Subject: Delivery robot for restaurants

We make service equipment for restaurants and sell it through dealers, who also install and repair it. They want a robot that drives itself from the kitchen to the tables with full dishes and brings the empties back. We expect to sell 1,500 a year.

It must carry 60 kg, with up to 15 kg on any one level. At least two levels must take our 400 x 300 mm crockery box, filled to 140 mm high. Guests on either side and staff behind must reach every level. Guests, seated or standing, must be able to read and answer it.

Aisles are 700 mm wide, and it has to turn round in one. Keep it below 1,450 mm high, so that staff see over it, and below 60 kg empty, so that two people can lift it into a van. It should drive at 1.0 m/s, climb 5 degree ramps and cross 10 mm door sills, full or empty. Fully loaded, it must stop within 0.8 m on a wet level floor. Staff need an emergency stop.

A shift is 9 hours on one charge, at 24 V. It charges on our present dock, whose two sprung horizontal bars stand 112 and 138 mm above the floor. Soup gets spilled and floors are mopped, so nothing may run into the electrics. Plastic housings must meet UL 94 V-0. Dealers must be able to change the battery with hand tools.

The works cost should stay below 2,000 euros, with tooling spread over four years.

We assemble, weld, paint and machine ourselves. Our regular suppliers cover castings, plastics, rubber, sheet metal, extrusions, plating, springs, circuit boards and cable sets.

The designer's answer:

**1. What the loads are**

60 kg at 15 kg a level means four levels of 150 N each. I budget 45 kg for the empty robot. Adding up the groups gives nearer 51 kg, still to be weighed, so I calculate with 51.

- Ramp, full: 111 kg x 9.81 x sin 5° = 95 N, plus 16 N of rolling drag at 1.5%, makes 111 N.
- Handling: I assume that a guest pushes the screen with 100 N.

**2. Turning in 700 mm puts the drive wheels in the middle**

Driving at the rear needs only two castors. But in a 500 mm base the nose would then be about 414 mm from the axle and sweep 829 mm. With the axle near the middle, the farthest point is a tray corner at 309 mm, so the robot sweeps 619 mm. It steers by the difference in wheel speeds, and four castors hold it level.

**3. Keeping grip, full and empty**

Six wheels on a rigid frame would leave the drive tyres hanging over every dip. Separately sprung drive wheels lose too: springs that press with the 415 N needed when full would carry most of the empty robot's weight.

Instead, each side has a swing arm with the drive wheel 120 mm ahead of its pivot and a castor stem 63 mm behind it. The payload then presses the tyres down. About 81% of it rests on the pivots and 41% of that on the tyres: 590 N x 0.81 x 0.41 = 196 N, on top of some 220 N empty.

The wheel can rise 13 mm above the castors and drop 8 mm below them. A small coil-over shock absorber damps the pitching. The pivot is 120 mm high, where motor torque offsets the shift of weight in starts and stops.

**4. Hub motors, because there is no room for gearboxes**

Only 82 mm lies between the battery's side and the tyre, and the wall, pivot block and arm fill most of it. A geared motor would have to widen the base. Bought 165 mm hub motors need no gearing. The ramp asks 111 N x 0.0825 m / 2 = 4.6 N m of each, against 6.5 rated. At 139 rpm they give 1.2 m/s.

**5. One column in front, trays reaching back**

A rack on four corner posts is stiffer, but its posts stand in the way of loading from the sides. A single column at the front leaves three sides open.

- The spine is two 20 x 40 x 2 mm steel tubes. Three trays load it with 3 x 150 N x 0.223 m = 100 N m, about 24 MPa. A guest's push on the screen adds 100 N x 0.9 m = 90 N m, which makes about 45 MPa.
- The tubes' own bending lowers the top tray's rear edge by about 1.2 mm.
- Each tray is 2.5 mm aluminium on a folded steel support. Steel goes where the moment is, aluminium where the area is.
- The trays are 210 mm apart, which leaves at least 158 mm above a tray's floor. The fourth level is a bin 65 mm deep, low down on the deck.

**6. A slot for the eyes, a slope for the screen**

The body stands on four posts, 34 mm clear of the base. A lidar looks out through this slot, and the cable sleeve stands roughly in line with one post, so the view astern stays free for docking. Two depth cameras watch what lies above and below that plane.

The screen leans back 23 degrees with its middle 1,187 mm up. Its axis meets a standing guest's eyes, at 1,550 mm, about 0.86 m away. The emergency stop is on the back of the head, towards the staff.

**7. Shells that shed soup**

The trays' loads pass through metal, and the bin's floor lies on the deck's tubes. So the shells can be 2.5 to 3.5 mm thick, and those on the spine and deck float in slots and 7 to 8 mm holes.

- Tongues at the black column's level seams stand up inside the shell above.
- A foam gasket, squeezed from 4.5 to 3 mm, seals each tray root, while a spacer takes the screws' load.
- The cable sleeve stands 12 mm above the deck, so water lying there stays out.
- Bent strips, welded in and ground smooth, close the corners of each tray's rim. It stands 10.5 mm above the floor and holds 1.6 litres when level, but on a 5 degree ramp only 10.5 mm x 120 mm / 2 x 422 mm = 0.27 litres, so a larger spill can still run over it there. From open corners hot soup would run off, and it can scald. So the spill on ramps stays open: it needs a higher rim, or lids on the soup if the buyer agrees to them.

**8. Making 1,500 a year within the price**

- Large shells: injection moulded in V-0 ABS. Thermoforming has cheaper tools, but can't form the bosses, ribs and tongues. Over four years the tools serve 6,000 robots. The shells need draft, 0.6 degrees on most walls.
- Chassis, brackets and trays: lasered and folded, with no tools of their own. One side wall, turned round, serves both sides; so does one bulkhead at both ends.
- Spine and deck: sawn tube and lasered plate, welded and coated as one piece.
- Arms, axle clamps and pivot blocks: milled, as they aim the wheels.
- Flat panels: milled from V-0 ABS sheet, which melts and gives off toxic fumes under a laser.
- Windows, stripe and light ring: milled from polycarbonate sheet of a V-0 grade, as acrylic doesn't reach V-0.
- Bought: motors, castors, shock absorbers, battery, driver, computers, display and sensors.

**9. Power, cables and the stop**

The 25.6 V, 25 Ah battery hangs low between the wheels: 640 Wh / 65 W = 9.8 h. Two nickel-plated brass strips at the rear meet the dock's bars. Motor leads loop to the driver with slack for the suspension. One trunk climbs between the spine tubes. Its plugs lie under the bin, and beyond them it dips as a drip loop.

One contact of the stop button makes the driver brake the motors. The other cuts the drive supply 1.3 to 2.3 s later.

**10. Assembly and service**

1. Dowel the pivot blocks to the chassis plate. Add the box of walls and bulkheads, the front castors and the electronics.
2. Build each arm on the bench with its motor, castor and shock absorber, and fit it from the side.
3. Lift the battery in from below; fit lights, service panel and camera, and plug the harness.
4. Add the top frame with posts and lidar, then cover and skirt.
5. Bolt on the spine, set the head bracket on a gauge, and hang the column front from it.
6. Fit the rear band, the screen half of the head, the column back, the head's back, the trays and last the bin.

To change the battery, take off the service panel, unplug both leads, then remove the skirt (five screws), cut the power lead's tie and remove the cradle (six screws). With the bin out, two plugs, a cable tie and four M8 screws free the whole body.

**11. Check against the brief**

- 60 kg, 15 kg a level: the spine's 45 MPa stands against a yield of 235 MPa for S235. The fatigue of its welds and the strength of the tray roots still have to be worked out; the whole robot is to be load tested.
- Crockery box: met on three trays. Their flat floor is 422 x 362 mm, with 158 mm of height for the 140 mm filling; under the head about 320 mm of depth is left at the top.
- Access from three sides: met, as the column stands only in front and the levels' floors lie 317 to 1,033 mm up.
- Reading and answering: to be tried with guests; the angle suits standing ones, while seated ones look some 20 degrees off the screen's axis.
- Turning in 700 mm: met, 619 mm; to be worked out again for the larger base.
- Height: met, 1,302 mm.
- Mass: 45 kg budgeted and about 51 kg added up. Ballast, brakes, the larger battery and a larger base bring it close to 60 kg, so it is to be weighed.
- Speed: met, 1.2 m/s empty and 1.0 m/s loaded.
- 5 degree ramp: torque met. On wet tiles at friction 0.3 the tyres hold 124 N against 111, or against 120 if ballast brings the empty robot to 60 kg, so this is to be tested. Empty, they hold 0.3 x 220 N = 66 N against 51, or against 60 at 60 kg.
- 10 mm sill: to be tested. I expect it to cross only when rolling, at about 0.2 m/s full and 0.5 empty; from rest, missed. So it takes sills at 0.7 m/s, which has twice the energy of 0.5, and backs off for a run-up after a stop. Astride a sill there is no room for that, so it starts across only when the way beyond is clear.
- Stopping, with ballast: 124 N / 120 kg = 1.03 m/s², or 0.70 m from 1.2 m/s. That leaves the controls less than 0.1 s to react, so it is to be tested. From the 1.0 m/s asked for, it takes 0.48 m and leaves 0.32 s, so the driver must limit the loaded robot to that speed.
- Emergency stop: fitted; its timing is to be tested.
- 9 hours at 24 V: not shown yet. A new battery gives 9.8 h, but at an estimated 65 W, which has to be measured over a shift; missed once it has lost 9% of its capacity. It needs a 30 Ah pack, which allows 24%, or 12% if the brakes asked for below draw 10 W on average; that draw and the pack's fit have to be checked.
- Dock: met, strips at 112 and 138 mm.
- Spills: to be tested. The switch and charging socket at the rear have no cap or seal in the model yet, and need them first.
- V-0: the housings' ABS is specified as a V-0 grade, but its certificate must cover their 2.5 mm walls and the thinner tongues and ribs. The polycarbonate windows, trim and lenses still need a certificate for their thickness, and the windows must be tried with the cameras.
- Battery change: met with hand tools, but the robot must be raised or laid down.
- Cost: not costed. Parts, labour and a 6,000th of the tooling must be added up against the 2,000 euros before release. Tool-free sheet parts, shared left and right pieces and gearless motors serve it.

Weak spots:

- The motors' 16 N m peak would lift the front castors, which stay down only to 7.6 N m when full. So the driver holds starts to 0.4 m/s², which on a 5 degree ramp takes (120 N + 120 kg x 0.4 m/s²) x 0.0825 m / 2 = 6.9 N m. It holds stops to 1.03 m/s², which takes 60 kg x 1.03 m/s² x 0.0825 m / 2 = 2.5 N m when empty; these are to be tested. On a wet 5 degree ramp the tyres' grip leaves only (124 N - 120 N) / 120 kg = 0.03 m/s² for a start. So it takes ramps rolling and goes up one only when the way beyond is clear; if it has to stop there, staff may have to push it. That isn't good enough: the arms' levers must put more of the weight on the tyres, to be worked out with the larger base.
- There is no friction brake, so after an emergency stop on a ramp it creeps. It needs power-off brakes that hold 103 N x 0.0825 m / 2 = 4.2 N m a wheel, as ballast may bring the full robot to 120 kg, and a hand release, so that staff can still push it when it is switched off. Their room beside the hub motors has to be checked.
- A steady 100 N push on the screen can tip the empty robot backwards if its wheels are held: 100 N x 1.19 m = 119 N m, against some 500 N x 0.2 m = 100 N m, or 500 N x 0.16 m = 80 N m once backing has swung the rear castors forward. Ballast low in the nose would have to weigh 39 N m / 0.36 m = 108 N, which passes 60 kg. Sideways only some 500 N x 0.185 m = 93 N m hold it, and weight in the nose shifts the load towards the narrower front castors. So wheels and castors must stand further out on a larger base, with ballast for the rest; both have to be worked out below 60 kg and within the 700 mm turn.
- Down a wet 5 degree ramp it needs about 2.2 m to stop from 1.2 m/s, even with the rolling drag helping: (124 N + 18 N - 103 N) / 120 kg = 0.33 m/s². So ramps are marked in its map, and it slows to 0.6 m/s before it goes down one, which lets it stop in 0.55 m.
- It has no bumper or cliff sensor, so stairs are barred in its map, and the head camera brakes it for missing floor 1.3 m ahead: 0.70 m to stop from 1.2 m/s, and 0.5 s to react. This is to be tested. It still needs a bumper that trips the stop, whose travel, switch and wiring have to be worked out.

The model that follows doesn't have the larger base, the arms' new levers, the ballast, the brakes, the bumper, the caps and seals for switch and socket, the higher tray rims (unless the buyer agrees to lids) and the 30 Ah battery yet. All of them hold up its release, the battery too: a new 25 Ah pack has only 640 Wh / 9 h - 65 W = 6 W to spare for holding the brakes off.

design.py (build123d, millimetres) builds the pieces and their assembly, and ends with product, the parts list, where each made piece names the folder of its shop programs. Its other words: bodies: what moves as one, the first standing still; joins: how the copies of a body hold; joints: a tree, each at 0 in the pose drawn; stops: copies that meet at the end of a range; loops: pins that close a linkage; rolls: how it runs on the floor; springs: their two ends; order: each copy with the way it comes from, and how far; show: about six seconds of the product at work; along: threaded on before the wire is fixed; carries: the load of its use; yearly: how many are made in a year; spec: the ratings, loads, sizes and flows of such a product; drives: what moves each axis; tools: tool points with their payload; harnesses: wires and cables with their ends, holds and runs, cut to length. Part 1 of 4:

FILE: design.py
"""Restaurant delivery robot: two fixed front castors and two swing arms, each with a hub motor and a rear castor, carry a column with a screen head, three trays and a bin.

It drives toward -y, and +x is its own left. Shells and large frame pieces are drawn where they stand.
"""
from functools import cache, partial
from math import asin, atan2, cos, degrees, hypot, radians, sin, tan

from build123d import *


X, Y, Z = Vector(1, 0, 0), Vector(0, 1, 0), Vector(0, 0, 1)
SIDES = (1, -1)  # left, right
ON_FLOOR = (Align.CENTER, Align.CENTER, Align.MIN)
HANGING = (Align.CENTER, Align.CENTER, Align.MAX)
CLEAR = {2: 2.4, 3: 3.4, 4: 4.5, 5: 5.5, 6: 6.6, 8: 9, 10: 11}  # clearance holes, ISO 273
CLINCH = {3: 4.2, 4: 5.4, 5: 6.4, 6: 8.7}  # drilled holes for self-clinching nuts and standoffs
BEZEL_HOLE, TAPPING_HOLE = 3.6, 4.6  # clearance for tapping screws 2.9 and 4.2
RIVET_NUT = (6, 11)  # M4: hole and length
WALL, COLUMN_WALL, HEAD_WALL, STOP_WALL = 3, 3.5, 2.5, 3.5
DRAFT, SEAM = 0.6, 0.5
LEAN = tan(radians(DRAFT))
RIB, LAP, LAP_PLAY, TONGUE_T = 1.4, 5, 0.3, 2  # where shells locate on one another
FLOAT_HOLE, FLOAT_WASHER = 7, (12, 4.3, 1.6)  # where they float on the welded frame

# Base shells
BASE_HALF, BASE_FRONT, BASE_REAR = 221, -248, 252
NOSE_R, NOSE_Y, TAIL_R = 150, -88, 80  # front corners, their centres, rear corners
NOSE_X, TAIL_Y = BASE_HALF - NOSE_R, BASE_REAR - TAIL_R
SKIRT_Z, SEAM_LOW, SEAM_HIGH, BASE_TOP = 27, 54, 130, 248
SEAM_RISE = (-88, -8)  # y where the seam starts and ends its climb
RECESS_R, RECESS_Y, RECESS_END, RECESS_Z, RECESS_SLOPE = 310, -211, -156, 181, 41
BAND_Y, BAND_Z, BAND_STEP = -130, 120, 0.7  # the border set back round the recess
BASE_WINDOW = (91, 28)
BASE_EYE = Plane((0, RECESS_Y - 19, RECESS_Z - 19 * tan(radians(RECESS_SLOPE))), X, Z.rotate(Axis.X, RECESS_SLOPE)).offset(-3)
LENS_Z, LENS_H, LENS_MID, LENS_L = 83, 13, 48, 154  # LENS_MID: degrees round the corner; LENS_L: chord
GRIP_Y, GRIP_Z, GRIP_L, GRIP_H = 190, 217, 84, 10  # finger grooves round the rear corners
CREASE_Y, CREASE_W, CREASE_DEEP = 45, 2, 0.7  # the upright line on each side
PANEL_W, PANEL_Z, PANEL_FLARE = 150, (92, 212), 3.5  # service panel, widest at the seam
POST_X, POST_Y, POST_D = 182, (-70, 156), 20
POSTS = [(s * POST_X, y) for y in POST_Y for s in SIDES]
LIDAR_Y, LIDAR_W, LIDAR_H = -140, 56, 40
SLEEVE_X, SLEEVE_Y, SLEEVE_D, SLEEVE_BORE = -88, -100, 25, 21  # in line with lidar and post, so the scan astern is free
SEAL_T, SEAL_GRIP, POST_SEAL_D, LIDAR_SEAL = 7, 1, 32, (65, 72, 16)  # closed-cell foam under the cover's openings
LIDAR_SEAL_HOLE = (LIDAR_W - SEAL_GRIP, LIDAR_W - SEAL_GRIP, 11.5)
COVER_SCREWS = [(s * x, y) for x, y in ((102, -173), (205, 12), (205, 50), (37, -160), (37, -124)) for s in SIDES]
COVER_BOLTS, COVER_WASHER = [(s * 180, 88) for s in SIDES], (22, 6.6, 2)  # between the posts; they squeeze the rear seals
SKIRT_SCREWS = [(s * x, y) for x, y in ((145, -118), (45, 212)) for s in SIDES] + [(0, -205)]
SKIRT_PROUD, SKIRT_RIM = 0.8, 2.2  # SKIRT_RIM: beside the rebate in front
SKIRT_RIBS = [(s * x, y) for x, y in ((30, -247), (157, -211), (201, -163), (218, -118), (BASE_HALF, 100), (BASE_HALF, 150), (94, BASE_REAR)) for s in SIDES]

# Running gear
TRACK, WHEEL_D, WHEEL_W = 370, 165, 50
AXLE_Z = WHEEL_D / 2
FRONT_CASTOR, REAR_CASTOR_Y = (82, -172), 183  # as far out as they can swivel inside the skirt
CASTOR_D, CASTOR_W, CASTOR_TRAIL, CASTOR_H, CASTOR_STEM, CASTOR_HOLE, CASTOR_WELL = 75, 22, 20, 96, 30, 10.5, 122

# Column. Rows: z, half width, front, depth of the rounding, fullness
COLUMN = [(276, 220, -240, 160, 2.4), (345, 212, -239, 152, 2.4), (410, 193, -237, 139, 2.3), (470, 162, -236, 112, 2.3),
          (530, 134, -235, 88, 2.3), (590, 114, -233, 70, 2.4), (660, 101, -232, 58, 2.5), (740, 93, -230, 51, 2.6),
          (820, 89, -227, 48, 2.8), (900, 90, -222, 47, 3), (980, 98, -215, 47, 3.2), (1056, 116, -205, 48, 3.4)]
DECK_Z, COLUMN_Z, WING_Z, RIM_Z, BIN_TOP, NECK_Z = 282, 288, 345, 382, 500, 1046
WHITE_EDGE = [(-171, 1056), (-187, 980), (-200, 820), (-201, 660), (-191, 530), (-173, 470), (-134, 410), (-75, 365), (-15, 347), (40, WING_Z)]  # y, z
BLACK_EDGE = [(-186, 530), (-164, 470), (-132, 438), (-88, 410), (-35, 389), (40, RIM_Z)]
BACK_Y, BACK_HALF = -130, 57  # the flat of the column's back
TUB_HALF, TUB_Y, TUB_R, TUB_Z = 191, (-66, 227), 62, 317  # the bin's floor
BIN_SCREWS = [(s * 40, y) for y in (-32, 118) for s in SIDES]
BAND_SCREWS = [(x, BASE_REAR - 21) for x in (-120, 0, 120)]
BIN_RIBS, BAND_RIB_Z = (-10, 65, 140), 328  # they reach inside the white wings
LINE_Z, LINE_W, LINE_DEEP = 433, 1, 0.5  # the fine line across the column's front
STRIPE_W, PANE_T, STRIPE_BEVEL = 65, 2, 3  # STRIPE_BEVEL: its width for each millimetre of depth
RING_Z, RING_D, RING_BORE, RING_T, RING_PITCH = 699, 58, 30, 3, 44
RING_WINDOW, RING_CENTRE_T = 53, 1  # one opening lights the whole ring
STRIPE = Plane((0, -227, RING_Z), X, (-Y).rotate(Axis.X, -1.3))  # floor of the stripe's recess
STRIPE_L, RING_SEAT = RING_Z - COLUMN_Z, STRIPE.offset(PANE_T - RING_T)
SPRUE_Z, SPRUE_D = 470, 12
RING_BOARD_Y, RING_SCREW_PITCH = -213, 64
TIE_Z, TIE_W, TIE_H, KNOT_D = 990, 134, 48, 25
RAIL_Y, RAIL_Z, RAIL_SCREW_X = -199, (440, 630, 930), 61  # where the column front is screwed on
NECK_TONGUE_W = 192
HANGER_Z = 1020  # it hangs from the head bracket, which also carries the head
SPIGOT_Z, SPIGOT_IN, BOSS_D, SOCKET_DEEP = range(535, 986, 150), 21, 8.4, 2.5  # bosses of the front enter sockets of the back, inside the seam

# Trays
TRAY_Z = [610 + 210 * k for k in range(3)]
TRAY_HALF, TRAY_Y, TRAY_T, TRAY_EDGE, TRAY_CORNER = 216, (-122, 250), 2.5, 13, 65
TRAY_CORNER_R = 40  # of the plate; the folded edges end TRAY_CORNER from the corners, and welded strips join them
SUPPORT_W, SUPPORT_TIP_Y, SUPPORT_TIP, SUPPORT_ROOT = 90, 198, 12, 44
ROOT_W, ROOT_H, ROOT_R, ROOT_T, GASKET_T = 98, 62, 3, 6, 4.5  # the root plate covers its window and squeezes a gasket to 3

# Head
HEAD_OUTLINE = [(103, 1030), (120, 1080), (143, 1150), (148, 1205), (135, 1258), (102, 1286), (58, 1298), (0, 1302)]  # x, z
HEAD_FACE = [(1020, -210, 17), (1046, -204, 12), (1080, -194, 6), (1115, -181, 3), (1180, -155, 3), (1250, -127, 3), (1320, -98, 4)]  # z, y, sag 100 aside
HEAD_REAR = [(1020, -136, 55, 42), (1046, -130, 57, 37), (1110, -108, 64, 29), (1180, -80, 68, 27), (1245, -68, 66, 27), (1320, -80, 60, 22)]  # z, y, half of the flat, slope
HEAD_SEAM = [(-188, 1020), (-174, NECK_Z), (-152, 1112), (-123, 1205), (-94, 1320)]  # y, z
SCREEN_TILT, GLASS, GLASS_T, PANEL_SIZE = 23, (245, 160), 1.8, (229, 143, 5)
PICTURE, FRAME_H = (222, 137), 2
SCREEN = Plane((0, -146, 1187), X, (-Y).rotate(Axis.X, -SCREEN_TILT)).offset(-GLASS_T)  # the back of the glass
HOOD_TILT, HOOD_FACE, HOOD_WINDOW = 45, (78, 30), (70, 24)  # the camera sees the floor from 270 ahead of the nose
HEAD_EYE = Plane((0, -210, 1074), X, (-Y).rotate(Axis.X, HOOD_TILT))
BEZEL_SPRUE, BEZEL_SPRUE_D = HEAD_EYE.from_local_coords((0, 9, -1)), 3.5
MIC_Z, MIC_D = 1289, 6
PORT_Z, PORT_D, PORT_PITCH = 1280, 2, 36  # four sound ports over the screen
EAR_X, EAR_W = 38, 18  # the head bracket's top
BRACKET_Y, BRACKET_T = (-183, -99), 4  # front of the head bracket's foot and top, and its thickness
BEZEL_SCREWS = [(s * x, y, z) for x, y, z in ((64, BRACKET_Y[0], 1057), (EAR_X, BRACKET_Y[1], 1282)) for s in SIDES]
HEAD_SCREWS = [(s * x, y, z) for x, y, z in ((90, -172, 1076), (134, -126, 1198)) for s in SIDES]
STOP_AT, STOP_HOLE = Vector(0, -71, 1240), 22.3  # IEC 60947-5-1 22 mm hole
SPEAKER_X, GRILLE_Z = 68, 1200

# Chassis
THIN, THICK = 2, 3  # steel sheet
PLATE_TOP, FRAME_Z = CASTOR_H + THICK, 237
FRAME_TOP = FRAME_Z + THICK
WALL_X, BULKHEAD_Y, BULKHEAD_Z = 105, 185, (105, 215)  # inside of the side walls, outside of the bulkheads
FOOT_BOLT_X, TOP_BOLT_X, WINDOW_PITCH = 94, 119, 104
DOUBLER_T, DOUBLER_X, DOUBLER_SCREW = 8, (58, 102), (92, -100)  # a lever on the wall's foot takes the blow of a sill on each front castor
CRADLE_BOLT_Y, END_BOLT_Y, TOP_BOLT_Y = (-80, 0, 80), (-145, 145), (-131, -47, 47, 131)
BULKHEAD_WINDOW, BULKHEAD_WINDOW_Z = (150, 76, 12), 163
BULKHEAD_SCREWS = [(BULKHEAD_Y - 16, z) for z in (120, 196)]  # y, z
FRAME_TUBE, FRAME_TUBE_WALL = (20, 20), 1.5  # under each pair of posts
BATTERY, BATTERY_Z, BATTERY_LEAD_Z, BATTERY_LEAD_X = (156, 220, 90), 36, 112, (-50, 48)  # power and data leave its rear face
CRADLE_HALF = BATTERY[0] / 2 + 2.2
SHELF_TOP, SHELF_HALF, SHELF_SCREW = 134, 158, (150, 120)  # the electronics plate; y and z of its screws
SHELF_X = WALL_X - 0.3  # it slides in between the walls
PAD, PAD_X = (90, 40, 9), 44
PANEL_Y, PANEL_T = BASE_REAR - 7, 6
PANEL_SCREWS = [(s * 61, z) for z in (120, 196) for s in SIDES]
CONTACT, CONTACT_Z, CONTACT_STUDS = (80, 12, 3), (112, 138), 56
SWITCH_WELL, SWITCH_PLATE, SWITCH_Z = (82, 28), (96, 42, 3), 188  # switch and socket lie below the panel's face
SWITCH_AT, INLET_AT = Vector(23, PANEL_Y, SWITCH_Z), Vector(-23, PANEL_Y, SWITCH_Z)
LAMP_R, LAMP_EDGE_R, LAMP_STANDOFF, LAMP_SCREWS = 107, 120, 16, [(s * 26, 0) for s in SIDES]  # from the corner's centre: the strip board's screws, and the plate's edge
STANDOFF_H, BOARD_T, BOARD_R = 8, 1.6, 2

# Suspension
# Each swing arm carries a drive wheel ahead of its pivot and a rear castor behind it, so the tyres take 220 N empty and 415 N with 60 kg.
# The pivot stands so high that the motor's torque offsets the shift of weight: the tyres keep their load in starts and stops.
# With 60 kg the front castors stay down to 7.6 N m a wheel (1.7 m/s2, or a slope of 9.6 degrees).
PIVOT_Y, PIVOT_Z = 120, 120
BUMP, DROOP = 5, 3  # of the arm: the wheel goes 13 above and 8 below the castors
AXLE_D, AXLE_FLATS, CLAMP_L, CLAMP_H, CLAMP_GAP, CLAMP_PITCH = 16, 14, 54, 30, 2, 32
PIVOT_D, PIVOT_L, PIVOT_SEAT, PIVOT_THREAD, PIVOT_HEAD = 12, 25, 10, 16, 8  # the shoulder: free, and sunk in its block
PIVOT_BUSH, BUSH_L, SHIM = (16, 22, 2), 10, 0.3
BLOCK, BLOCK_H, BLOCK_PITCH = (20, 50), 116, 22
DOWEL_D, DOWEL_L, DOWEL_DEEP, DOWEL_PITCH, DOWEL_HOLE = 5, 12, 8, 40, 5.05  # two dowels aim each wheel within 0.1 degree
STAY_WASHER = (16, 8.4, 1.6)  # ISO 7089, between the block's head and the side wall
BLOCK_X = WALL_X + THIN + STAY_WASHER[2] + BLOCK[0] / 2
ARM_X, ARM_T, ARM_TAIL = BLOCK_X + (BLOCK[0] + PIVOT_L) / 2, 20, 15  # both sides of the arm are faced
BUFFER_Y, BUFFER_D, BUFFER_H, BUFFER_STUD = -50, 20, 10, 15
SHOCK_EYE, SHOCK_TOP = Vector(0, 0, 115), Vector(0, PIVOT_Y, 205)
SHOCK_L, SHOCK_D, SHOCK_ROD, SHOCK_SLEEVE = (SHOCK_TOP - SHOCK_EYE).length, 16, 6, 12
FORK_PIN_D, FORK_BUSH, FORK_GAP, FORK_W, FORK_GRIP = 8, (10, 15, 1), 22.5, 28.5, 29  # FORK_BUSH: outside, flange and its thickness
CLIP_GROOVE, CLIP_D, CLIP_T = 6, 12, 0.7  # DIN 6799
SPRING_D, SPRING_WIRE, SPRING_SEAT, SPRING_L = 22, 2, 39, 60  # 65 N, which is 37 N at the wheel
TAPPED_DEEP, M6_TAPPED, DRILLED_ON = 15, 12, 5  # blind threads; the drill goes further
CASTORS = [(s * x, y) for x, y in (FRONT_CASTOR, (ARM_X, REAR_CASTOR_Y)) for s in SIDES]

# Deck and spine
DECK_TOP = DECK_Z + THIN
BEAM, SPINE, TUBE_WALL, TUBE_R = (20, 30), (20, 40), 2, 3
SPINE_X, SPINE_TOP, CROSS_L = 40, 1050, 390
SEAT_Y, SEAT_T, SEAT_W, SEAT_H = BACK_Y - WALL, 6, 80, 44
SEAT_ROOM, SPACER_T = 2.5, 6  # all round in the window; the spacer reaches through it
SPINE_Y = SEAT_Y - SEAT_T - SPINE[1] / 2
ROOT_Y = SEAT_Y + SPACER_T + ROOT_T
STIFFENER, STIFFENER_WALL, STIFFENER_L = (20, 10), 1.5, SUPPORT_TIP_Y - ROOT_Y - 5
ROOT_BOLTS = [(s * 20, z) for z in (-18, -44) for s in SIDES]  # x, z from the tray's underside
TRAY_SCREWS = [(s * 26, y) for y in (-85, 175) for s in SIDES]
WING_RAIL_Y, WING_RAIL_L, WING_SCREW = 65, 130, (18, 45)
GUSSET_H, GUSSET_LAND = 90, 6
SLEEVE_TOP, GROMMET_BORE, GROMMET_L = DECK_TOP + 12, 8, 10  # the sleeve stands clear of any water on the deck
BRIDGE_W, BRIDGE_TIES = 16, (-55, 85)  # the trunk's plugs lie on a bar across the gussets, between two ties

# Electrics
DRIVER, DRIVER_SCREWS = (150, 97, 31), [(s * 69, t * 42) for s in SIDES for t in SIDES]
COMPUTER, COMPUTER_AT, COMPUTER_SCREWS = (96, 80, 36), Vector(-36, -112, SHELF_TOP), [(s * 53, t * 30) for s in SIDES for t in SIDES]
POWER_BOARD, POWER_AT = (180, 108), Vector(0, 114, SHELF_TOP - THIN + STANDOFF_H)
CONTROLLER, CONTROLLER_AT = (68, 92), Vector(64, -106, POWER_AT.Z)
BOARD_MARGIN = 4.5
CAN_BUS = ["CAN_H", "CAN_L", "GND"]
LINK = ["DOCK_ON", "STOP_SENSE", "DRIVE_ON", "PLUGGED", "DRIVE_SENSE", "BAT_SENSE", "DOCK_SENSE", *CAN_BUS, "+12V"]
POWER_PLUGS = {"J1": ("XT60-M", -58, 46, ["GND", "BAT+"]), "J2": ("XT60-F", -50, -22, ["GND", "VDRIVE"]),  # series, x and y on the board, nets
               "J3": ("VH", 32, 46, ["VFUSED", "+24V"]), "J4": ("VH", 10, 46, ["CHARGER", "GND", "DOCK", "GND", "PLUGGED"]), "J5": ("XH", -16, -47, ["+12V_BASE", "GND"]),
               "J6": ("XH", 12, -47, ["STOP_OUT", "STOP_BACK", "GND", "+12V_HEAD"]), "J7": ("XH", 66, -47, LINK), "J8": ("PH", 34, -47, ["+24V", "GND"]), "J9": ("XH", 50, 47, CAN_BUS)}
CONTROLLER_PLUGS = {"J1": ("XH", 5, 39, LINK), "J2": ("XH", -25, 26, CAN_BUS), "J3": ("PH", -26, -22, ["TX", "RX", "GND"]),
                    "J4": ("XH", -26, 2, ["+12V", "LAMP1"]), "J5": ("PH", -12, -40, ["+12V", "LAMP2"]), "J6": ("PH", 14, -40, ["+12V", "LAMP3"])}
FUSE_PEG = (-42.25, 40.6)  # locates the drive fuse's holder
STRIP_HALF, STRIP_R, STRIP_BACK, RING_BOARD = 77, 131, 13, (56, 74)  # the strip board's front edge follows the lens
CAMERA, CAMERA_PITCH, CAMERA_BACK = (60, 17, 11), 40, 15.5  # CAMERA_BACK: from the eye to its bracket
LIDAR_PITCH = 42
BASE_CAMERA_SCREWS, HEAD_CAMERA_SCREWS = ([(s * 14, z) for s in SIDES] for z in (208, 1036))
BRACKET_BEND_Z, BRACKET_SCREWS = 1075, [(s * SPINE_X, z) for z in (1004, 1038) for s in SIDES]
HANGER_SCREWS = [(s * RAIL_SCREW_X, BRACKET_Y[0], HANGER_Z) for s in SIDES]
SLOPE = Plane((0, BRACKET_Y[0], BRACKET_BEND_Z), -X, -SCREEN.z_dir).offset(BRACKET_T)  # the back of the head bracket; y runs up it
TABLET, TABLET_UP = (100, 72), 76  # the screen computer
SPEAKER_UP, SPEAKER_PITCH = 146, 42


# ---------------------------------------------------------------- drawing aids

def at(point, axis=Z, x_dir=None):
    """A place whose z runs along axis."""
    return Plane(origin=Vector(point), x_dir=x_dir, z_dir=Vector(axis)).location


def moved(plane, up, out):
    """The plane shifted along its own y and z."""
    return Plane(plane.from_local_coords((0, up, out)), plane.x_dir, plane.z_dir)


def both(points):
    """A right half (x, y) continued round its mirror image."""
    return [*points, *((-x, y) for x, y in reversed(points) if x)]


def fair(rows, z):
    """The sizes at height z on natural cubic splines through the rows."""
    steps, sizes = [b[0] - a[0] for a, b in zip(rows, rows[1:])], []
    k = max(0, min(len(steps) - 1, sum(r[0] <= z for r in rows) - 1))
    t = (z - rows[k][0]) / steps[k]
    for v in list(zip(*rows))[1:]:
        bend = [0.0] * len(v)
        for _ in range(30):
            for i, (g, h) in enumerate(zip(steps, steps[1:]), 1):
                bend[i] = (6 * ((v[i + 1] - v[i]) / h - (v[i] - v[i - 1]) / g) - g * bend[i - 1] - h * bend[i + 1]) / (2 * (g + h))
        sizes.append(v[k] * (1 - t) + v[k + 1] * t - steps[k] ** 2 * t * (1 - t) * ((2 - t) * bend[k] + (1 + t) * bend[k + 1]) / 6)
    return sizes


def spread(start, end, count):
    return [start + (end - start) * k / (count - 1) for k in range(count)]


def smooth(poles):
    """A cubic curve inside its control polygon."""
    spans = len(poles) - 3
    return Edge.make_bspline(poles, [0] * 3 + list(range(spans + 1)) + [spans] * 3, 3)


def crossing(edge, beyond, start=0.0, end=1.0):
    """The point of an edge at which beyond(point) turns true."""
    for _ in range(20):
        middle = (start + end) / 2
        start, end = (start, middle) if beyond(edge @ middle) else (middle, end)
    return edge @ start


def outline(corners):
    """A face in XY through corners (x, y) or, rounded, (x, y, radius)."""
    spots, runs = [Vector(*c[:2]) for c in corners], []
    for k, c in enumerate(corners):
        p = spots[k]
        if len(c) < 3 or not c[2]:
            runs.append((p,))
            continue
        a, b = (spots[k - 1] - p).normalized(), (spots[(k + 1) % len(spots)] - p).normalized()
        half = radians(a.get_angle(b)) / 2
        runs.append((p + a * (c[2] / tan(half)), p + (a + b).normalized() * (c[2] / sin(half) - c[2]), p + b * (c[2] / tan(half))))
    edges = []
    for run, following in zip(runs, runs[1:] + runs[:1]):
        edges += [Edge.make_three_point_arc(*run)] if len(run) == 3 else []
        edges += [Edge.make_line(run[-1], following[0])] if (run[-1] - following[0]).length > 1e-6 else []
    face = Face(Wire(edges))
    return face if face.normal_at().Z > 0 else -face


def symmetric(corners):
    """An outline from the corners of its right half."""
    return outline([*corners, *((-c[0], *c[1:]) for c in reversed(corners))])


def across(face, half=400):
    """A side view (y, z) drawn out to both sides."""
    return Solid.extrude(Plane.YZ.offset(-half) * face, X * 2 * half)


def closed(curve, *corners):
    """A curve closed by straight lines through the corners."""
    points = [curve @ 1, *map(Vector, corners), curve @ 0]
    return Wire([curve, *(Edge.make_line(a, b) for a, b in zip(points, points[1:]))])


def oblong(w, h, r=None):
    """A rectangle with round corners; without r, with round ends."""
    return symmetric([(w / 2, s * h / 2, r or min(w, h) / 2) for s in (-1, 1)])


def flared(plane, w, h, way, grow, r=None):
    """A pocket or pad with draft: an oblong on the plane that grows all round as it is drawn along way."""
    if not grow:
        return Solid.extrude(plane * oblong(w, h, r), way)
    far = Pos(way) * (plane * oblong(w + 2 * grow, h + 2 * grow, r and r + grow))
    return Solid.make_loft([(plane * oblong(w, h, r)).outer_wire(), far.outer_wire()], ruled=True)


def peg(point, axis, d, length, draft=0.0):
    """A round boss, pin or hole of diameter d at the point, widening along the axis by the draft angle."""
    plane = Plane(Vector(point), z_dir=axis)
    return Solid.make_cone(d / 2, d / 2 + length * tan(radians(draft)), length, plane) if draft else Solid.make_cylinder(d / 2, length, plane)


def rib(origin, out, up, corners):
    """A moulded rib through corners (out, up) from the origin; it is thinnest at its top."""
    top = max(v for _, v in corners)
    flanks = [Wire.make_polygon([Vector(origin) + out * u + up * v + out.cross(up) * s * (RIB / 2 + (top - v) * LEAN) for u, v in corners]) for s in SIDES]
    return Solid.make_loft(flanks, ruled=True)


def shell_of(outside, inside, parting):
    """A moulding: its outer body less the room inside it and what lies past its rim."""
    with BuildPart() as shell:
        add(outside)
        add(inside, mode=Mode.SUBTRACT)
        add(parting, mode=Mode.SUBTRACT)
    return shell.part


# ---------------------------------------------------------------- base shells

def base_plan(inset):
    """The base from above: a wide arc in front, round corners, straight sides."""
    lack = NOSE_Y - BASE_FRONT - NOSE_R
    turn = degrees(atan2(NOSE_X, (NOSE_X ** 2 - lack ** 2) / (2 * lack)))
    nose = [Vector(NOSE_X, NOSE_Y) - Y.rotate(Axis.Z, a) * (NOSE_R - inset) for a in (turn, 50, 90)]
    tail = [Vector(BASE_HALF - TAIL_R, TAIL_Y) + X.rotate(Axis.Z, a) * (TAIL_R - inset) for a in (0, 45, 90)]
    tail_2, nose_2 = ([Vector(-p.X, p.Y) for p in reversed(arc)] for arc in (tail, nose))
    arc, line = Edge.make_three_point_arc, Edge.make_line
    return Face(Wire([arc(nose_2[2], (0, BASE_FRONT + inset), nose[0]), arc(*nose), line(nose[2], tail[0]), arc(*tail),
                      line(tail[2], tail_2[0]), arc(*tail_2), line(tail_2[2], nose_2[0]), arc(*nose_2)]))


@cache
def cover_body(inset, top=BASE_TOP + 10):
    below = 10 + inset
    return Solid.extrude_taper(Pos(0, 0, SEAM_LOW - below) * base_plan(inset - below * LEAN), Z * (top - SEAM_LOW + below), DRAFT)


def below_seam(lift):
    low, high = SEAM_LOW + lift, SEAM_HIGH + lift
    return across(outline([(-400, -100), (400, -100), (400, high), (SEAM_RISE[1] - lift / 2, high, 70), (SEAM_RISE[0] - lift / 2, low, 70), (-400, low)]))


@cache
def skirt_body(inset):
    top = SEAM_HIGH + 10 + inset
    return Solid.extrude_taper(-(Pos(0, 0, top) * base_plan(inset - SKIRT_PROUD - (top - SEAM_LOW) * LEAN)), -Z * (top - SKIRT_Z - inset), DRAFT)


def base_lap(play):
    """The rebate in the skirt's low rim or, less the play, the room of the cover's tongue in it."""
    ahead = Solid.make_box(600, 300, 200, Plane((-300, sum(SEAM_RISE) / 2 - 300 - 3 * play, 0)))
    return (skirt_body(SKIRT_RIM + play) & ahead) - below_seam(3 * play - LAP)


def skirt_rib(x, y):
    """It rises behind the cover's wall, so that the tongue stands in a groove; its top leads the cover in."""
    foot, inner = (base_plan(inset).outer_wire().closest_points(Vector(x, y))[0] for inset in (0, 10))
    seam = SEAM_LOW if y < SEAM_RISE[0] else SEAM_HIGH
    face, floor, low = WALL + (seam - SEAM_LOW) * LEAN + LAP_PLAY, seam - LAP - 0.5, SKIRT_Z + 2
    return rib(foot, (inner - foot).normalized(), Z, [(1.2, low), (1.2, floor), (face - 0.05, floor), (face + 0.05, seam + 3), (face + 3, seam + 9), (9.5, seam + 9), (11, low)])


@cache
def recess(deeper):
    """The scoop in the base's front: a curved wall over a sloping sill."""
    centre, r, slope = RECESS_Y + RECESS_R, RECESS_R - deeper, radians(RECESS_SLOPE)
    z, end = RECESS_Z - deeper * tan(radians(45) - slope / 2), RECESS_END + deeper
    with BuildPart() as scoop:
        with BuildSketch(Plane.XZ.offset(-centre)):
            add(outline([(r - 1.5, 270), (r, z), (r + 70, z - 70 * tan(slope)), (r + 70, 270)]))
        revolve(axis=Axis((0, centre, 0), -Z), revolution_arc=180)
        add(across(outline([(-300, 100), (end - 2, 100), (end + 1, 280), (-300, 280)])), mode=Mode.INTERSECT)
        fillet(scoop.edges().filter_by(lambda e: e.center().Y > end - 3 and e.center().Z < z - 5), 26 + deeper)
        wall = scoop.faces().sort_by_distance((0, centre - r, 230))[0]
        fillet(wall.edges().filter_by(lambda e: e.center().Z < 260), 3 + deeper)
    return scoop.part


def lens_plane(side):
    """At the centre of a front corner, looking out through the middle of its light strip."""
    out = (-Y).rotate(Axis.Z, side * LENS_MID)
    return Plane((side * NOSE_X, NOSE_Y, LENS_Z), Z.cross(out), out)


def lens_slot(side):
    """Its inner end is drawn forward and its outer end sideways."""
    r, half = NOSE_R - WALL - 0.4, LENS_L / 2 + 0.3
    inner, outer = (lens_plane(side).from_local_coords((s * side * half, 0, (r * r - half * half) ** 0.5)) for s in (-1, 1))
    forward = flared(Plane((inner.X + side * 70, outer.Y + 5, LENS_Z), X, -Y), 140, LENS_H + 0.2, -Y * 135, 0)
    return forward & flared(Plane((side * 90, outer.Y - 80, LENS_Z), Y, X * side), 160, LENS_H + 0.6, X * side * 140, 0)


def panel_notch(end):
    """The service panel's opening, from the seam to the height end."""
    mouth = SEAM_HIGH + (5 if end < SEAM_HIGH else -5)
    return Solid.extrude(Plane.XZ.offset(-BASE_REAR - 5) * symmetric([(PANEL_W / 2 + PANEL_FLARE + 1, mouth), (PANEL_W / 2 + SEAM, end, 6)]), -Y * 12)


def crease(side):
    """A shallow V up the cover's side."""
    vee = outline([(side * (BASE_HALF + t * t * 2 * CREASE_DEEP - CREASE_DEEP), CREASE_Y + t * CREASE_W) for t in (-1, 0, 1)])
    return Solid.extrude(Pos(0, 0, SEAM_LOW) * vee, (Z - X * side * LEAN) * (BASE_TOP - SEAM_LOW))


@cache
def base_cover_bodies():
    border = across(outline([(-300, BAND_Z), (BAND_Y - 2, BAND_Z, 62), (BAND_Y, BASE_TOP + 5), (-300, BASE_TOP + 5)])) - cover_body(BAND_STEP)
    grips = [flared(Plane((s * 180, GRIP_Y, GRIP_Z), Y, X * s), GRIP_L, GRIP_H - 1, X * s * 45, 1) - cover_body(1) for s in SIDES]
    with BuildPart() as outside:
        add(cover_body(0, BASE_TOP))
        fillet(outside.edges().group_by(Axis.Z)[-1], 4)
        add(border, mode=Mode.SUBTRACT)
        add(recess(0), mode=Mode.SUBTRACT)
        lip = outside.edges().filter_by(lambda e: all(recess(0).shell().distance_to(e @ t) < 0.01 for t in (0.1, 0.9)) and recess(0).edges().sort_by_distance(e @ 0.5)[0].distance_to(e @ 0.5) > 0.01)
        fillet(lip, 2)
        add(grips + [crease(s) for s in SIDES], mode=Mode.SUBTRACT)
        add(flared(BASE_EYE, BASE_WINDOW[0] + 0.4, BASE_WINDOW[1] + 0.4, BASE_EYE.z_dir * 5 + BASE_EYE.y_dir * 2.2, 2.6), mode=Mode.SUBTRACT)
        add(flared(moved(BASE_EYE, -1.5, -4), 66, 18, Z * 6, 0.3), mode=Mode.SUBTRACT)
        add([lens_slot(s) for s in SIDES], mode=Mode.SUBTRACT)
        under = BASE_TOP - WALL - 1
        add([peg((x, y, under), Z, POST_D + 1, 5, 2) for x, y in POSTS], mode=Mode.SUBTRACT)
        add(peg((SLEEVE_X, SLEEVE_Y, under), Z, SLEEVE_D + 0.1, 5, DRAFT), mode=Mode.SUBTRACT)
        add(flared(Plane((0, LIDAR_Y, under)), LIDAR_W + 1, LIDAR_W + 1, Z * 5, 0.2, 12), mode=Mode.SUBTRACT)
        add([peg((x, y, FRAME_TOP - 1), Z, 4, 10, 1) for x, y in COVER_SCREWS], mode=Mode.SUBTRACT)
        add([peg((x, y, FRAME_TOP - 1), Z, 7, 10, 1) for x, y in COVER_BOLTS], mode=Mode.SUBTRACT)
        add([peg((x, y, BASE_TOP - 1.86), Z, 3, 2.5, 45) for x, y in COVER_SCREWS], mode=Mode.SUBTRACT)  # countersinks, ISO 10642
    with BuildPart() as inside:
        add(cover_body(WALL, BASE_TOP - WALL))
        fillet(inside.edges().group_by(Axis.Z)[-1], 1.5)
        add(recess(WALL), mode=Mode.SUBTRACT)
        add(flared(BASE_EYE.offset(-2.2), BASE_WINDOW[0] + 4, BASE_WINDOW[1] + 3, Z * 7, 0.5), mode=Mode.SUBTRACT)  # seat behind the window
        add([peg((x, y, FRAME_TOP), Z, d, 6, 2) for places, d in ((COVER_SCREWS, 8), (COVER_BOLTS, 12)) for x, y in places], mode=Mode.SUBTRACT)
    tongue = [base_lap(LAP_PLAY), skirt_body(WALL + LAP_PLAY) - below_seam(3 * LAP_PLAY - LAP)]
    return outside.part, inside.part, below_seam(2 * SEAM) - tongue + panel_notch(PANEL_Z[1] + SEAM)


def make_base_cover():
    return shell_of(*base_cover_bodies())


@cache
def base_skirt_bodies():
    def tub(inset):
        with BuildPart() as body:
            add(skirt_body(inset))
            fillet(body.edges().group_by(Axis.Z)[0], 4.5 - inset)
        return body.part

    with BuildPart() as outside:
        add(tub(0))
        add([peg((x, y, SKIRT_Z + WALL + 0.5), -Z, CASTOR_WELL, 5, 3) for x, y in CASTORS[:2]], mode=Mode.SUBTRACT)
        add([flared(Plane((x, y - 2, SKIRT_Z + WALL + 0.5)), CASTOR_WELL, CASTOR_WELL + 10, -Z * 5, 0.3) for x, y in CASTORS[2:]], mode=Mode.SUBTRACT)  # room to rock
        add([flared(Plane((s * TRACK / 2, 0, SKIRT_Z + WALL + 0.5)), WHEEL_W + 10, 156, -Z * 5, 0.3, 8) for s in SIDES], mode=Mode.SUBTRACT)
        add([peg((x, y, CASTOR_H - WALL), -Z, 14, 80, 1.5) for x, y in SKIRT_SCREWS], mode=Mode.SUBTRACT)  # screw wells
    wells = [peg((x, y, CASTOR_H), -Z, 19, 80, 1.5) for x, y in SKIRT_SCREWS]
    ribs = [skirt_rib(x, y) for x, y in SKIRT_RIBS]
    with BuildPart() as inside:
        add(tub(WALL))
        add(base_lap(0))
        add(wells + ribs, mode=Mode.SUBTRACT)
        add([peg((x, y, CASTOR_H - WALL - 1), Z, 5, 5, 1) for x, y in SKIRT_SCREWS])
    return outside.part, inside.part, Solid.make_box(700, 700, 300, Plane((-350, -350, 0))) - below_seam(0) - wells - ribs + panel_notch(PANEL_Z[0] - SEAM)


def make_base_skirt():
    return shell_of(*base_skirt_bodies())


@cache
def light_lens_bodies():
    """In the frame of lens_plane: a strip that fills the slot, on a flange that is bonded behind the wall."""
    def corner(inset):
        return peg((0, -20, 0), Y, 2 * (NOSE_R - inset - (LENS_Z - 20 - SEAM_LOW) * LEAN), 40, -DRAFT).rotate(Axis.Y, 180)

    with BuildPart() as outside:
        add(flared(Plane.XY.offset(110), LENS_L + 8, LENS_H + 10, Z * 45, 0) & corner(WALL + 0.05))
        add(flared(Plane.XY.offset(112), LENS_L, LENS_H, Z * 45, -0.5) & corner(-0.2))
    return outside.part, corner(WALL + 1.5), Solid.make_box(300, 100, 115, Plane((-150, -50, 0)))


def make_light_lens():
    return shell_of(*light_lens_bodies())


def pane(size):
    with BuildPart() as window:
        with BuildSketch():
            SlotOverall(*size)
        extrude(amount=PANE_T)
    return window.part


def make_base_window():
    return pane(BASE_WINDOW)


# ---------------------------------------------------------------- column shells

def column_curve(z, inset=0.0):
    """The white skin at height z, from one rear corner round the front to the other."""
    half, front, depth, full = fair(COLUMN, z)
    half -= inset * hypot(1, fair(COLUMN, z + 1)[0] - half)
    front, depth = front + inset, depth - inset
    quarter = [(sin(radians(a)) ** (2 / full), 1 - cos(radians(a)) ** (2 / full)) for a in spread(90 / 8, 90 * 7 / 8, 4)]
    nose = (23 * quarter[0][1] + quarter[1][1]) / 24
    poles = [(half * u, front + depth * (v - nose)) for u, v in quarter]
    straight = front + 1.2 * depth
    poles += [(half + (y - straight) * LEAN * 1.3, y) for y in (straight, straight + 60, TAIL_Y)]
    return smooth([(x, y, z) for x, y in both(poles[::-1])][::-1])


@cache
def column_body(inset, top=COLUMN[-1][0]):
    sections = []
    for z in spread(COLUMN[0][0] - inset, top + inset, round((top - COLUMN[0][0]) / 36) + 1):
        front = column_curve(z, inset)
        a, b = front @ 1, front @ 0
        r = TAIL_R * (a.X + inset) / BASE_HALF - inset - 2
        arcs = [[Vector(s * (a.X - r + r * cos(radians(t))), TAIL_Y + r * sin(radians(t)), z) for t in (0, 45, 90)[::s]] for s in SIDES]
        sections.append(Wire([front, Edge.make_three_point_arc(*arcs[0]), Edge.make_line(arcs[0][2], arcs[1][0]), Edge.make_three_point_arc(*arcs[1])]))
    return Solid.make_loft(sections)


def white_edge(lift=0.0):
    return Edge.make_spline([Vector(y + lift, z + lift) for y, z in WHITE_EDGE], [Vector(-0.25, -1), Vector(1, -LEAN)])


WING_END = TAIL_Y - 0.4


def before_edge(lift):
    """All that lies ahead of and below the seam between white and black."""
    return across(Face(closed(white_edge(lift), (400, WING_Z + lift - 360 * LEAN), (400, 100), (-400, 100), (-400, 1200), (WHITE_EDGE[0][0], 1200))))


def stripe_pocket(floor, grow, depth, flare=0.2):
    plane = Plane(STRIPE.from_local_coords((0, -STRIPE_L / 2 - 20, floor)), X, STRIPE.z_dir)
    return flared(plane, STRIPE_W + 2 * grow, STRIPE_L + 40 + STRIPE_W + 2 * grow, -Y * depth, depth * flare)


@cache
def seam_point(z):
    y = crossing(white_edge(), lambda p: p.Y < z).X
    return crossing(column_curve(z), lambda p: p.Y > y, 0.5).X, y


def spigots():
    """Where the column's front and back are screwed together."""
    return [Vector(s * round(seam_point(z)[0] - SPIGOT_IN), round(seam_point(z)[1] + 2 * SOCKET_DEEP), z) for z in SPIGOT_Z for s in SIDES]


@cache
def column_front_bodies():
    boss_ends = [(s * RAIL_SCREW_X, RAIL_Y, z) for z in RAIL_Z for s in SIDES] + HANGER_SCREWS + spigots()
    bosses = [peg(p, -Y, BOSS_D, 40, DRAFT) for p in boss_ends]
    ring_screws = [(0, RING_BOARD_Y, RING_Z + s * RING_SCREW_PITCH / 2) for s in SIDES]
    line_floor = Pos(Y * LINE_DEEP) * Solid.make_loft([closed(column_curve(LINE_Z - s * LINE_W)) for s in SIDES])
    with BuildPart() as outside:
        add(column_body(0))
        add(Solid.make_box(400, 110, LINE_W, Plane((-200, -250, LINE_Z - LINE_W / 2))) - line_floor, mode=Mode.SUBTRACT)
        add(stripe_pocket(0, 0.3, 8), mode=Mode.SUBTRACT)
        add(stripe_pocket(1, 0, 5, STRIPE_BEVEL), mode=Mode.SUBTRACT)
        add(peg(RING_SEAT.origin, STRIPE.z_dir, RING_D + 0.4, 3, 5), mode=Mode.SUBTRACT)
        add(peg(STRIPE.origin + Y * 5, -Y, RING_WINDOW, 6, 3), mode=Mode.SUBTRACT)
    with BuildPart() as inside:
        add(column_body(COLUMN_WALL))
        add(stripe_pocket(-COLUMN_WALL, 2.8, 10), mode=Mode.SUBTRACT)
        add(bosses + [peg(p, -Y, 6.2, 14, DRAFT) for p in ring_screws], mode=Mode.SUBTRACT)
        for x, y, z in boss_ends:
            wall = crossing(column_curve(z, COLUMN_WALL), lambda p: p.X > abs(x), 0.5).Y
            add(peg((x, y + 1, z), -Y, 3.4, y + 1 - wall, -0.5))
        add([peg(Vector(p) + Y, -Y, 2.3, 11, -0.5) for p in ring_screws])
    fall = (WING_END + 300) * LEAN
    kept = Face(closed(white_edge(), (WING_END, WING_Z - (WING_END - 40) * LEAN), (WING_END, 200), (-300, 200), (-300, 1100), (WHITE_EDGE[0][0], 1100)))
    with BuildPart() as parting:
        with Locations((0, 0, 650)):
            Box(700, 598, 890)
        add([across(kept), *bosses], mode=Mode.SUBTRACT)
    ends = across(outline([(-300, COLUMN_Z + 0.5), (WING_END + 100, COLUMN_Z - 0.5 - fall), (WING_END + 100, NECK_Z + fall - 0.5), (-300, NECK_Z - 1.5)]))
    return outside.part & ends, inside.part, parting.part


def make_column_front():
    with BuildPart() as front:
        add(shell_of(*column_front_bodies()))
        add(peg((0, -250, SPRUE_Z), Y, SPRUE_D, 30), mode=Mode.SUBTRACT)  # the sprue is drilled out behind the stripe
    return front.part


def back_section(z, back, flat, edge, wall):
    """A black cover from above: a flat back, two slopes and a short lip at edge (x, y)."""
    x, y = edge
    slope = atan2(back - y - 3, x - flat)
    shoulder = Vector(flat - wall * tan(slope / 2), back - wall)
    lip = Vector(x - wall, y + 3 - wall * tan((radians(90) - slope) / 2))
    way = (shoulder - lip).normalized()
    poles = [lip + (1, -18), lip + (0.2, -4), lip, lip + way * 4, shoulder - way * 8, shoulder, shoulder - X * 4, shoulder - X * 8]
    return closed(smooth([(u, v, z) for u, v in both([(p.X, p.Y) for p in poles])]))


def inside_back(seam, reach, inset, lean=0):
    """The room inset from the column's back, from reach below a level seam to reach above it; it leans forward."""
    return Solid.make_loft([Pos(0, s * reach * tan(radians(lean))) * back_section(seam - s * reach, BACK_Y, BACK_HALF, seam_point(seam - s * reach), inset) for s in SIDES])


def above(z):
    return Solid.make_box(600, 600, 100, Plane((-300, -300, z)))


@cache
def column_back_bodies():
    heights = spread(BIN_TOP - 10, COLUMN[-1][0] - 1, 20)
    skin, room = (Solid.make_loft([back_section(z, BACK_Y, BACK_HALF, seam_point(z), w) for z in heights]) for w in (0, WALL))
    tongue = WALL + 1.5  # it stands up inside the head's back, which sheds water over it
    with BuildPart() as outside:
        add(skin)
        add(across(outline([(-230, BIN_TOP), (-100, BIN_TOP + 1.4), (-100, NECK_Z - 1.2), (-230, NECK_Z + 0.2)])), mode=Mode.INTERSECT)
        add(inside_back(NECK_Z, LAP, tongue) & flared(Plane((0, -100, NECK_Z), X, -Y), NECK_TONGUE_W, 4 * LAP, -Y * 100, 5, 1))
        add([peg(p + Y * SOCKET_DEEP, Y, BOSS_D + 0.4, 80, DRAFT) for p in spigots()], mode=Mode.SUBTRACT)  # screw wells
    with BuildPart() as inside:
        add(room)
        add(across(outline([(-230, NECK_Z - 2), (-100, NECK_Z - 3.4), (-100, 1100), (-230, 1100)])), mode=Mode.SUBTRACT)
        add(inside_back(NECK_Z, LAP + 4.5, tongue + TONGUE_T) - across(outline([(-230, NECK_Z + LAP + 8), (-100, NECK_Z + LAP - 1.5), (-100, 1100), (-230, 1100)])))
        add([peg(p - Y * SOCKET_DEEP, Y, BOSS_D + 4, 80, DRAFT) for p in spigots()], mode=Mode.SUBTRACT)
        add([peg(p, -Y, BOSS_D + 0.2, SOCKET_DEEP + 1, 4) for p in spigots()])
        add([peg(p - Y, Y, TAPPING_HOLE, SOCKET_DEEP + 1) for p in spigots()])
        add([flared(Plane((0, BACK_Y - 4, z - ROOT_H / 2), X, Y), SEAT_W + 2 * SEAT_ROOM, SEAT_H + 2 * SEAT_ROOM, Y * 5, 0, 4) for z in TRAY_Z])
    return outside.part, inside.part, before_edge(SEAM)


def make_column_back():
    return shell_of(*column_back_bodies())


def bin_ramp(wall):
    """What lies under the black slope that runs from the column's back down to the bin's rim."""
    edge_x = seam_point(BIN_TOP)[0]
    curve = Edge.make_spline([Vector(p) for p in BLACK_EDGE], [Vector(0.2, -1), X])
    hump, sections = BACK_Y - crossing(curve, lambda p: p.Y < BIN_TOP).X, []
    points = [curve @ t + (curve % t).rotate(Axis.Z, -90) * wall for t in spread(0, 1, 9)]
    points += [Vector(y, RIM_Z - wall) for y in (80, 130, 200, 290)]
    for x in spread(-240, 240, 25):
        share = sum(min(max((edge_x - 4 - abs(x + d)) / (edge_x - 4 - BACK_HALF), 0), 1) for d in (-8, 0, 8)) / 3
        slope = Edge.make_spline([p + X * hump * share for p in points])
        sections.append(Plane.YZ.offset(x) * closed(slope, ((slope @ 1).X, 250), (-300, 250), (-300, points[0].Y)))
    return Solid.make_loft(sections)


@cache
def bin_bodies():
    def tub(wall):
        floor = Plane((0, sum(TUB_Y) / 2, TUB_Z - wall))
        with BuildPart() as well:
            with BuildSketch(floor):
                RectangleRounded(2 * (TUB_HALF + wall), TUB_Y[1] - TUB_Y[0] + 2 * wall, TUB_R + wall)
            extrude(amount=150, taper=-4)
            fillet(well.edges().group_by(Axis.Z)[0], 10 + wall)
        return well.part

    def wing_rib(side, y):
        z = WING_Z if y > WHITE_EDGE[-1][0] else crossing(white_edge(), lambda p: p.X > y).Y
        return rib((side * (wing_x(y, z) - LAP_PLAY), y, z), X * side, -Z, [(-20, 8), (-3, 8), (-0.1, 2), (0, -1.5), (2, -1.5), (2, -40), (-20, -40)])

    ribs = [wing_rib(s, y) for s in SIDES for y in BIN_RIBS]
    tongue = WALL + LAP_PLAY  # it tucks up inside the column's back, which sheds water over it
    with BuildPart() as outside:
        add(column_body(0, BIN_TOP + 10))
        add(bin_ramp(0), mode=Mode.INTERSECT)
        split(bisect_by=Plane.XY.offset(BIN_TOP), keep=Keep.BOTTOM)
        add(tub(0), mode=Mode.SUBTRACT)
        rim = outside.faces().sort_by_distance((0, TUB_Y[1] + 10, RIM_Z))[0]
        fillet(rim.edges().filter_by(lambda e: e.center().Z < BIN_TOP - 1), 3)
        with Locations(*[(x, y, TUB_Z) for x, y in BIN_SCREWS]):
            Hole(FLOAT_HOLE / 2 + 0.5, WALL + 1)
        add(inside_back(BIN_TOP, LAP + 1, tongue, 30) & above(BIN_TOP - 0.5))
    with BuildPart() as inside:
        add(column_body(WALL, BIN_TOP + 10))
        add(bin_ramp(WALL), mode=Mode.INTERSECT)
        add(tub(WALL), mode=Mode.SUBTRACT)
        add([above(BIN_TOP - WALL), *ribs], mode=Mode.SUBTRACT)
        add(inside_back(BIN_TOP, LAP + 3, tongue + TONGUE_T, 30) & above(BIN_TOP - WALL - 0.5))
    return outside.part, inside.part, before_edge(SEAM) - tub(WALL) - ribs


def make_bin():
    return shell_of(*bin_bodies())


@cache
def rear_band_bodies():
    low, high = COLUMN_Z - 5.3, WING_Z - 1.5
    ends = across(outline([(WING_END - 10, low), (300, low + 1.5), (300, high - 1.5), (WING_END - 10, high)]))
    lugs = [flared(Plane((x, y - 8, DECK_TOP + WALL / 2 + 0.17), X, Y), 20, WALL, Y * 26, 26 * LEAN, 0.5) for x, y in BAND_SCREWS]
    ribs = [rib((s * (wing_x(WING_END - 4, BAND_RIB_Z + 1) - LAP_PLAY), TAIL_Y, BAND_RIB_Z), X * s, -Y, [(-6, 9), (-2.5, 9), (-0.1, 4), (0, -1), (2, -1), (2, -40), (-7, -40)]) for s in SIDES]
    return column_body(0, RIM_Z) & ends, column_body(COLUMN_WALL, RIM_Z) - lugs - ribs, Solid.make_box(600, 500, 300, Plane((-300, TAIL_Y + 0.2 - 500, 200))) - ribs


def make_rear_band():
    with BuildPart() as band:
        add(shell_of(*rear_band_bodies()))
        add(holes([(x, y, DECK_TOP) for x, y in BAND_SCREWS], Z, FLOAT_HOLE, WALL + 1), mode=Mode.SUBTRACT)
    return band.part


def make_stripe():
    with BuildPart() as stripe:
        with BuildSketch():
            add(symmetric([(STRIPE_W / 2, -STRIPE_L), (STRIPE_W / 2, STRIPE_W / 2, STRIPE_W / 2)]))
            Circle(RING_D / 2 + 0.25, mode=Mode.SUBTRACT)
        extrude(amount=PANE_T)
    return stripe.part


def make_light_ring():  # an opal disc, whose middle the black centre covers
    with BuildPart() as ring:
        Cylinder(RING_D / 2, RING_T, align=ON_FLOOR)
    return ring.part


def make_ring_centre():
    with BuildPart() as centre:
        Cylinder(RING_BORE / 2, RING_CENTRE_T, align=ON_FLOOR)
    return centre.part

@cache
def bow_tie_bodies():
    def skin(proud):
        return Solid.make_loft([closed(column_curve(z, -proud)) for z in spread(TIE_Z - 60, TIE_Z + 60, 5)])

    with BuildPart() as outside:
        with BuildSketch(Plane.XZ.offset(195)):
            with Locations((0, TIE_Z)):
                add(outline([(TIE_W / 2, -TIE_H / 2, 1), (TIE_W / 2, TIE_H / 2, 1), (8, 2), (-8, 2), (-TIE_W / 2, TIE_H / 2, 1), (-TIE_W / 2, -TIE_H / 2, 1), (-8, -2), (8, -2)]))
                Circle(KNOT_D / 2)
        extrude(amount=30)
        add(skin(1.6), mode=Mode.INTERSECT)
    return outside.part, skin(0.08), Solid.make_box(300, 100, 200, Plane((-150, -200, TIE_Z - 100)))


def make_bow_tie():
    return shell_of(*bow_tie_bodies())


# ---------------------------------------------------------------- head shells

def head_seam():
    return Edge.make_spline([Vector(p) for p in HEAD_SEAM])


def head_side(inset, way):
    """The head's outline drawn from the seam forward (way -1) or backward (1), with draft."""
    rim = Edge.make_spline([Vector(p) for p in both(HEAD_OUTLINE)])
    sections = []
    for run in (-25, 75):
        points = [rim @ t + (rim % t).rotate(Axis.Z, 90) * (inset + run * tan(radians(2))) for t in spread(0, 1, 37)]
        points = [Vector(p.X, HEAD_SEAM[2][0] + (p.Y - HEAD_SEAM[2][1]) * 0.3 + way * run, p.Y) for p in points]
        ways = [(b - a) / 2 for a, b in zip([points[0] * 2 - points[1], *points], [*points[1:], points[-1] * 2 - points[-2]])]
        spans = [Edge.make_spline(points[k:k + 5], [ways[k], ways[k + 4]], parameters=list(range(5)), scale=False) for k in range(0, 36, 4)]
        sections.append(Wire([*spans, Edge.make_line(points[-1], points[0])]))
    return Solid.make_loft(sections, ruled=True)


def head_half(wall, way, sections):
    with BuildPart() as half:
        add(head_side(wall, way))
        add(Solid.make_loft(sections), mode=Mode.INTERSECT)
        crown = half.faces().sort_by(SortBy.AREA)[-2:].sort_by(lambda f: way * f.center().Y)[-1]
        fillet(crown.edges().sort_by(Axis.Z)[1:], 7 - wall)
    return half.part


def above_neck(way):
    return across(outline([(-174 - way * 80, NECK_Z - 0.5), (-174 + way * 150, NECK_Z + 2), (-174 + way * 150, 1400), (-174 - way * 150, 1400), (-174 - way * 150, NECK_Z - 0.5)]))


def past_head_seam(way, gap=0.0):
    seam = Pos(gap, 0) * head_seam()
    return across(Face(closed(seam, ((seam @ 1).X, 1400), (way * 400, 1400), (way * 400, 950), ((seam @ 0).X, 950))))


@cache
def head_bezel_bodies():
    def face(wall):
        arcs = [Edge.make_bezier((-170, y + wall + 2.9 * sag, z), (0, y + wall - 2.9 * sag, z), (170, y + wall + 2.9 * sag, z)) for z, y, sag in HEAD_FACE]
        return head_half(wall, -1, [closed(arc, (170, 0, (arc @ 0).Z), (-170, 0, (arc @ 0).Z)) for arc in arcs])

    def hood(wall):
        w, h = HOOD_FACE[0] - 1.4 * wall, HOOD_FACE[1] - 1.6 * wall
        root = Plane((0, -181, 1079), X, -Y) * oblong(112 - 2.6 * wall, 54 - 2.4 * wall, 16 - wall)
        return Solid.make_loft([(HEAD_EYE.offset(-1.3 * wall) * oblong(w, h, 7 - wall)).outer_wire(), root.outer_wire()], ruled=True)

    with BuildPart() as outside:
        add(face(0))
        add(hood(0))
        add(above_neck(-1), mode=Mode.INTERSECT)
        add(flared(moved(SCREEN, 0.4, 0), GLASS[0] + 0.6, GLASS[1] + 1.4, -Y * 20, 1.5, 4), mode=Mode.SUBTRACT)
        add(flared(moved(SCREEN, 1.4, -5), PANEL_SIZE[0] + 1, PANEL_SIZE[1] + 3, -Y * 6, 0.2, 1), mode=Mode.SUBTRACT)
        add(flared(moved(HEAD_EYE, -0.5, -1), HOOD_WINDOW[0] + 0.6, HOOD_WINDOW[1] + 1.4, -Y * 4, 0.3, 5), mode=Mode.SUBTRACT)
        add(flared(moved(HEAD_EYE, -3.5, -4), 58, 10, -Y * 5, 0.2, 4), mode=Mode.SUBTRACT)
        add(peg((0, -104, MIC_Z), -Y, MIC_D + 0.1, 12), mode=Mode.SUBTRACT)
        add([peg(((k - 1.5) * PORT_PITCH, -108, PORT_Z), -Y, PORT_D, 10, 1) for k in range(4)], mode=Mode.SUBTRACT)
    bosses = [peg(p, -Y, 6.4, 22, DRAFT) for p in BEZEL_SCREWS + HEAD_SCREWS]
    with BuildPart() as inside:
        add(face(HEAD_WALL))
        add(hood(HEAD_WALL))
        add(flared(moved(SCREEN, 1.4, -HEAD_WALL), GLASS[0] + 5, GLASS[1] + 7, -Y * 12, 0.5, 6), mode=Mode.SUBTRACT)  # ledge behind the glass
        add(bosses, mode=Mode.SUBTRACT)
        add([peg(Vector(p) + Y, -Y, 2.3, 11, -0.5) for p in BEZEL_SCREWS + HEAD_SCREWS])
    return outside.part, inside.part, past_head_seam(1) - bosses


def make_head_bezel():
    with BuildPart() as bezel:
        add(shell_of(*head_bezel_bodies()))
        add(holes([BEZEL_SPRUE], Y, BEZEL_SPRUE_D, 6), mode=Mode.SUBTRACT)  # the sprue is drilled out behind the window
    return bezel.part


@cache
def head_back_bodies():
    def rear(wall):
        sections = []
        for z, y, flat, slope in HEAD_REAR:
            fall, inward = tan(radians(slope)), wall * tan(radians(slope / 2))
            poles = [(x - inward, y - 1.05 * wall - max(x - flat, 0) * fall) for x in (175, flat + 45, flat + 14, flat, flat - 14, 15)]
            curve = smooth([(u, v, z) for u, v in both(poles)])
            sections.append(closed(curve, (-175, -300, z), (175, -300, z)))
        return head_half(wall, 1, sections)

    with BuildPart() as outside:
        add(rear(0))
        add(above_neck(1), mode=Mode.INTERSECT)
        add(peg(STOP_AT, Y, 44, 8, 30), mode=Mode.SUBTRACT)
        add(peg(STOP_AT - Y * 4, Y, STOP_HOLE, 5, 1), mode=Mode.SUBTRACT)
        add([peg(Vector(p) + Y * 2, Y, 7, 60, 1) for p in HEAD_SCREWS], mode=Mode.SUBTRACT)
        slots = [Plane((s * SPEAKER_X, -95, GRILLE_Z + 7 * k), X, Y) for s in SIDES for k in range(-2, 3)]
        add([flared(p, 30, 2.2, Y * 30, 0.5) for p in slots], mode=Mode.SUBTRACT)
    with BuildPart() as inside:
        add(rear(HEAD_WALL))
        add(peg(STOP_AT - Y * STOP_WALL, Y, 47, 9, 30), mode=Mode.SUBTRACT)
        wells = [peg(p, Y, 10.6, 60, 1) for p in HEAD_SCREWS]
        add(wells, mode=Mode.SUBTRACT)
        add([peg(Vector(p) - Y, Y, CLEAR[3], 4) for p in HEAD_SCREWS])
    return outside.part, inside.part, past_head_seam(-1, SEAM) - wells


def make_head_back():
    return shell_of(*head_back_bodies())


def make_head_window():
    with BuildPart() as window:
        with BuildSketch():
            RectangleRounded(*HOOD_WINDOW, 5)
        extrude(amount=PANE_T)
    return window.part


# ---------------------------------------------------------------- folded sheet

def flange(start, end, up, t, height, angle=90):
    """A bend of inside radius t and its leg, on the sheet's edge from start to end (on the outer face, the sheet to its left as seen from up).

    height is the leg's outside length from the corner in which the outer faces would meet, setback(t, angle) beyond the edge.
    """
    start, end, up = Vector(start), Vector(end), Vector(up)
    out, centre = (end - start).normalized().cross(up), start + up * 2 * t
    outer, inner = ([centre + (out * sin(radians(a)) - up * cos(radians(a))) * r for a in (0, angle / 2, angle)] for r in (2 * t, t))
    leg = (out * cos(radians(angle)) + up * sin(radians(angle))) * (height - setback(t, angle))
    lines = [(outer[2], outer[2] + leg), (outer[2] + leg, inner[2] + leg), (inner[2] + leg, inner[2]), (inner[0], outer[0])]
    return Solid.extrude(Face(Wire([Edge.make_three_point_arc(*outer), Edge.make_three_point_arc(*inner), *(Edge.make_line(*p) for p in lines)])), end - start)


def setback(t, angle=90):
    return 2 * t * tan(radians(angle / 2))
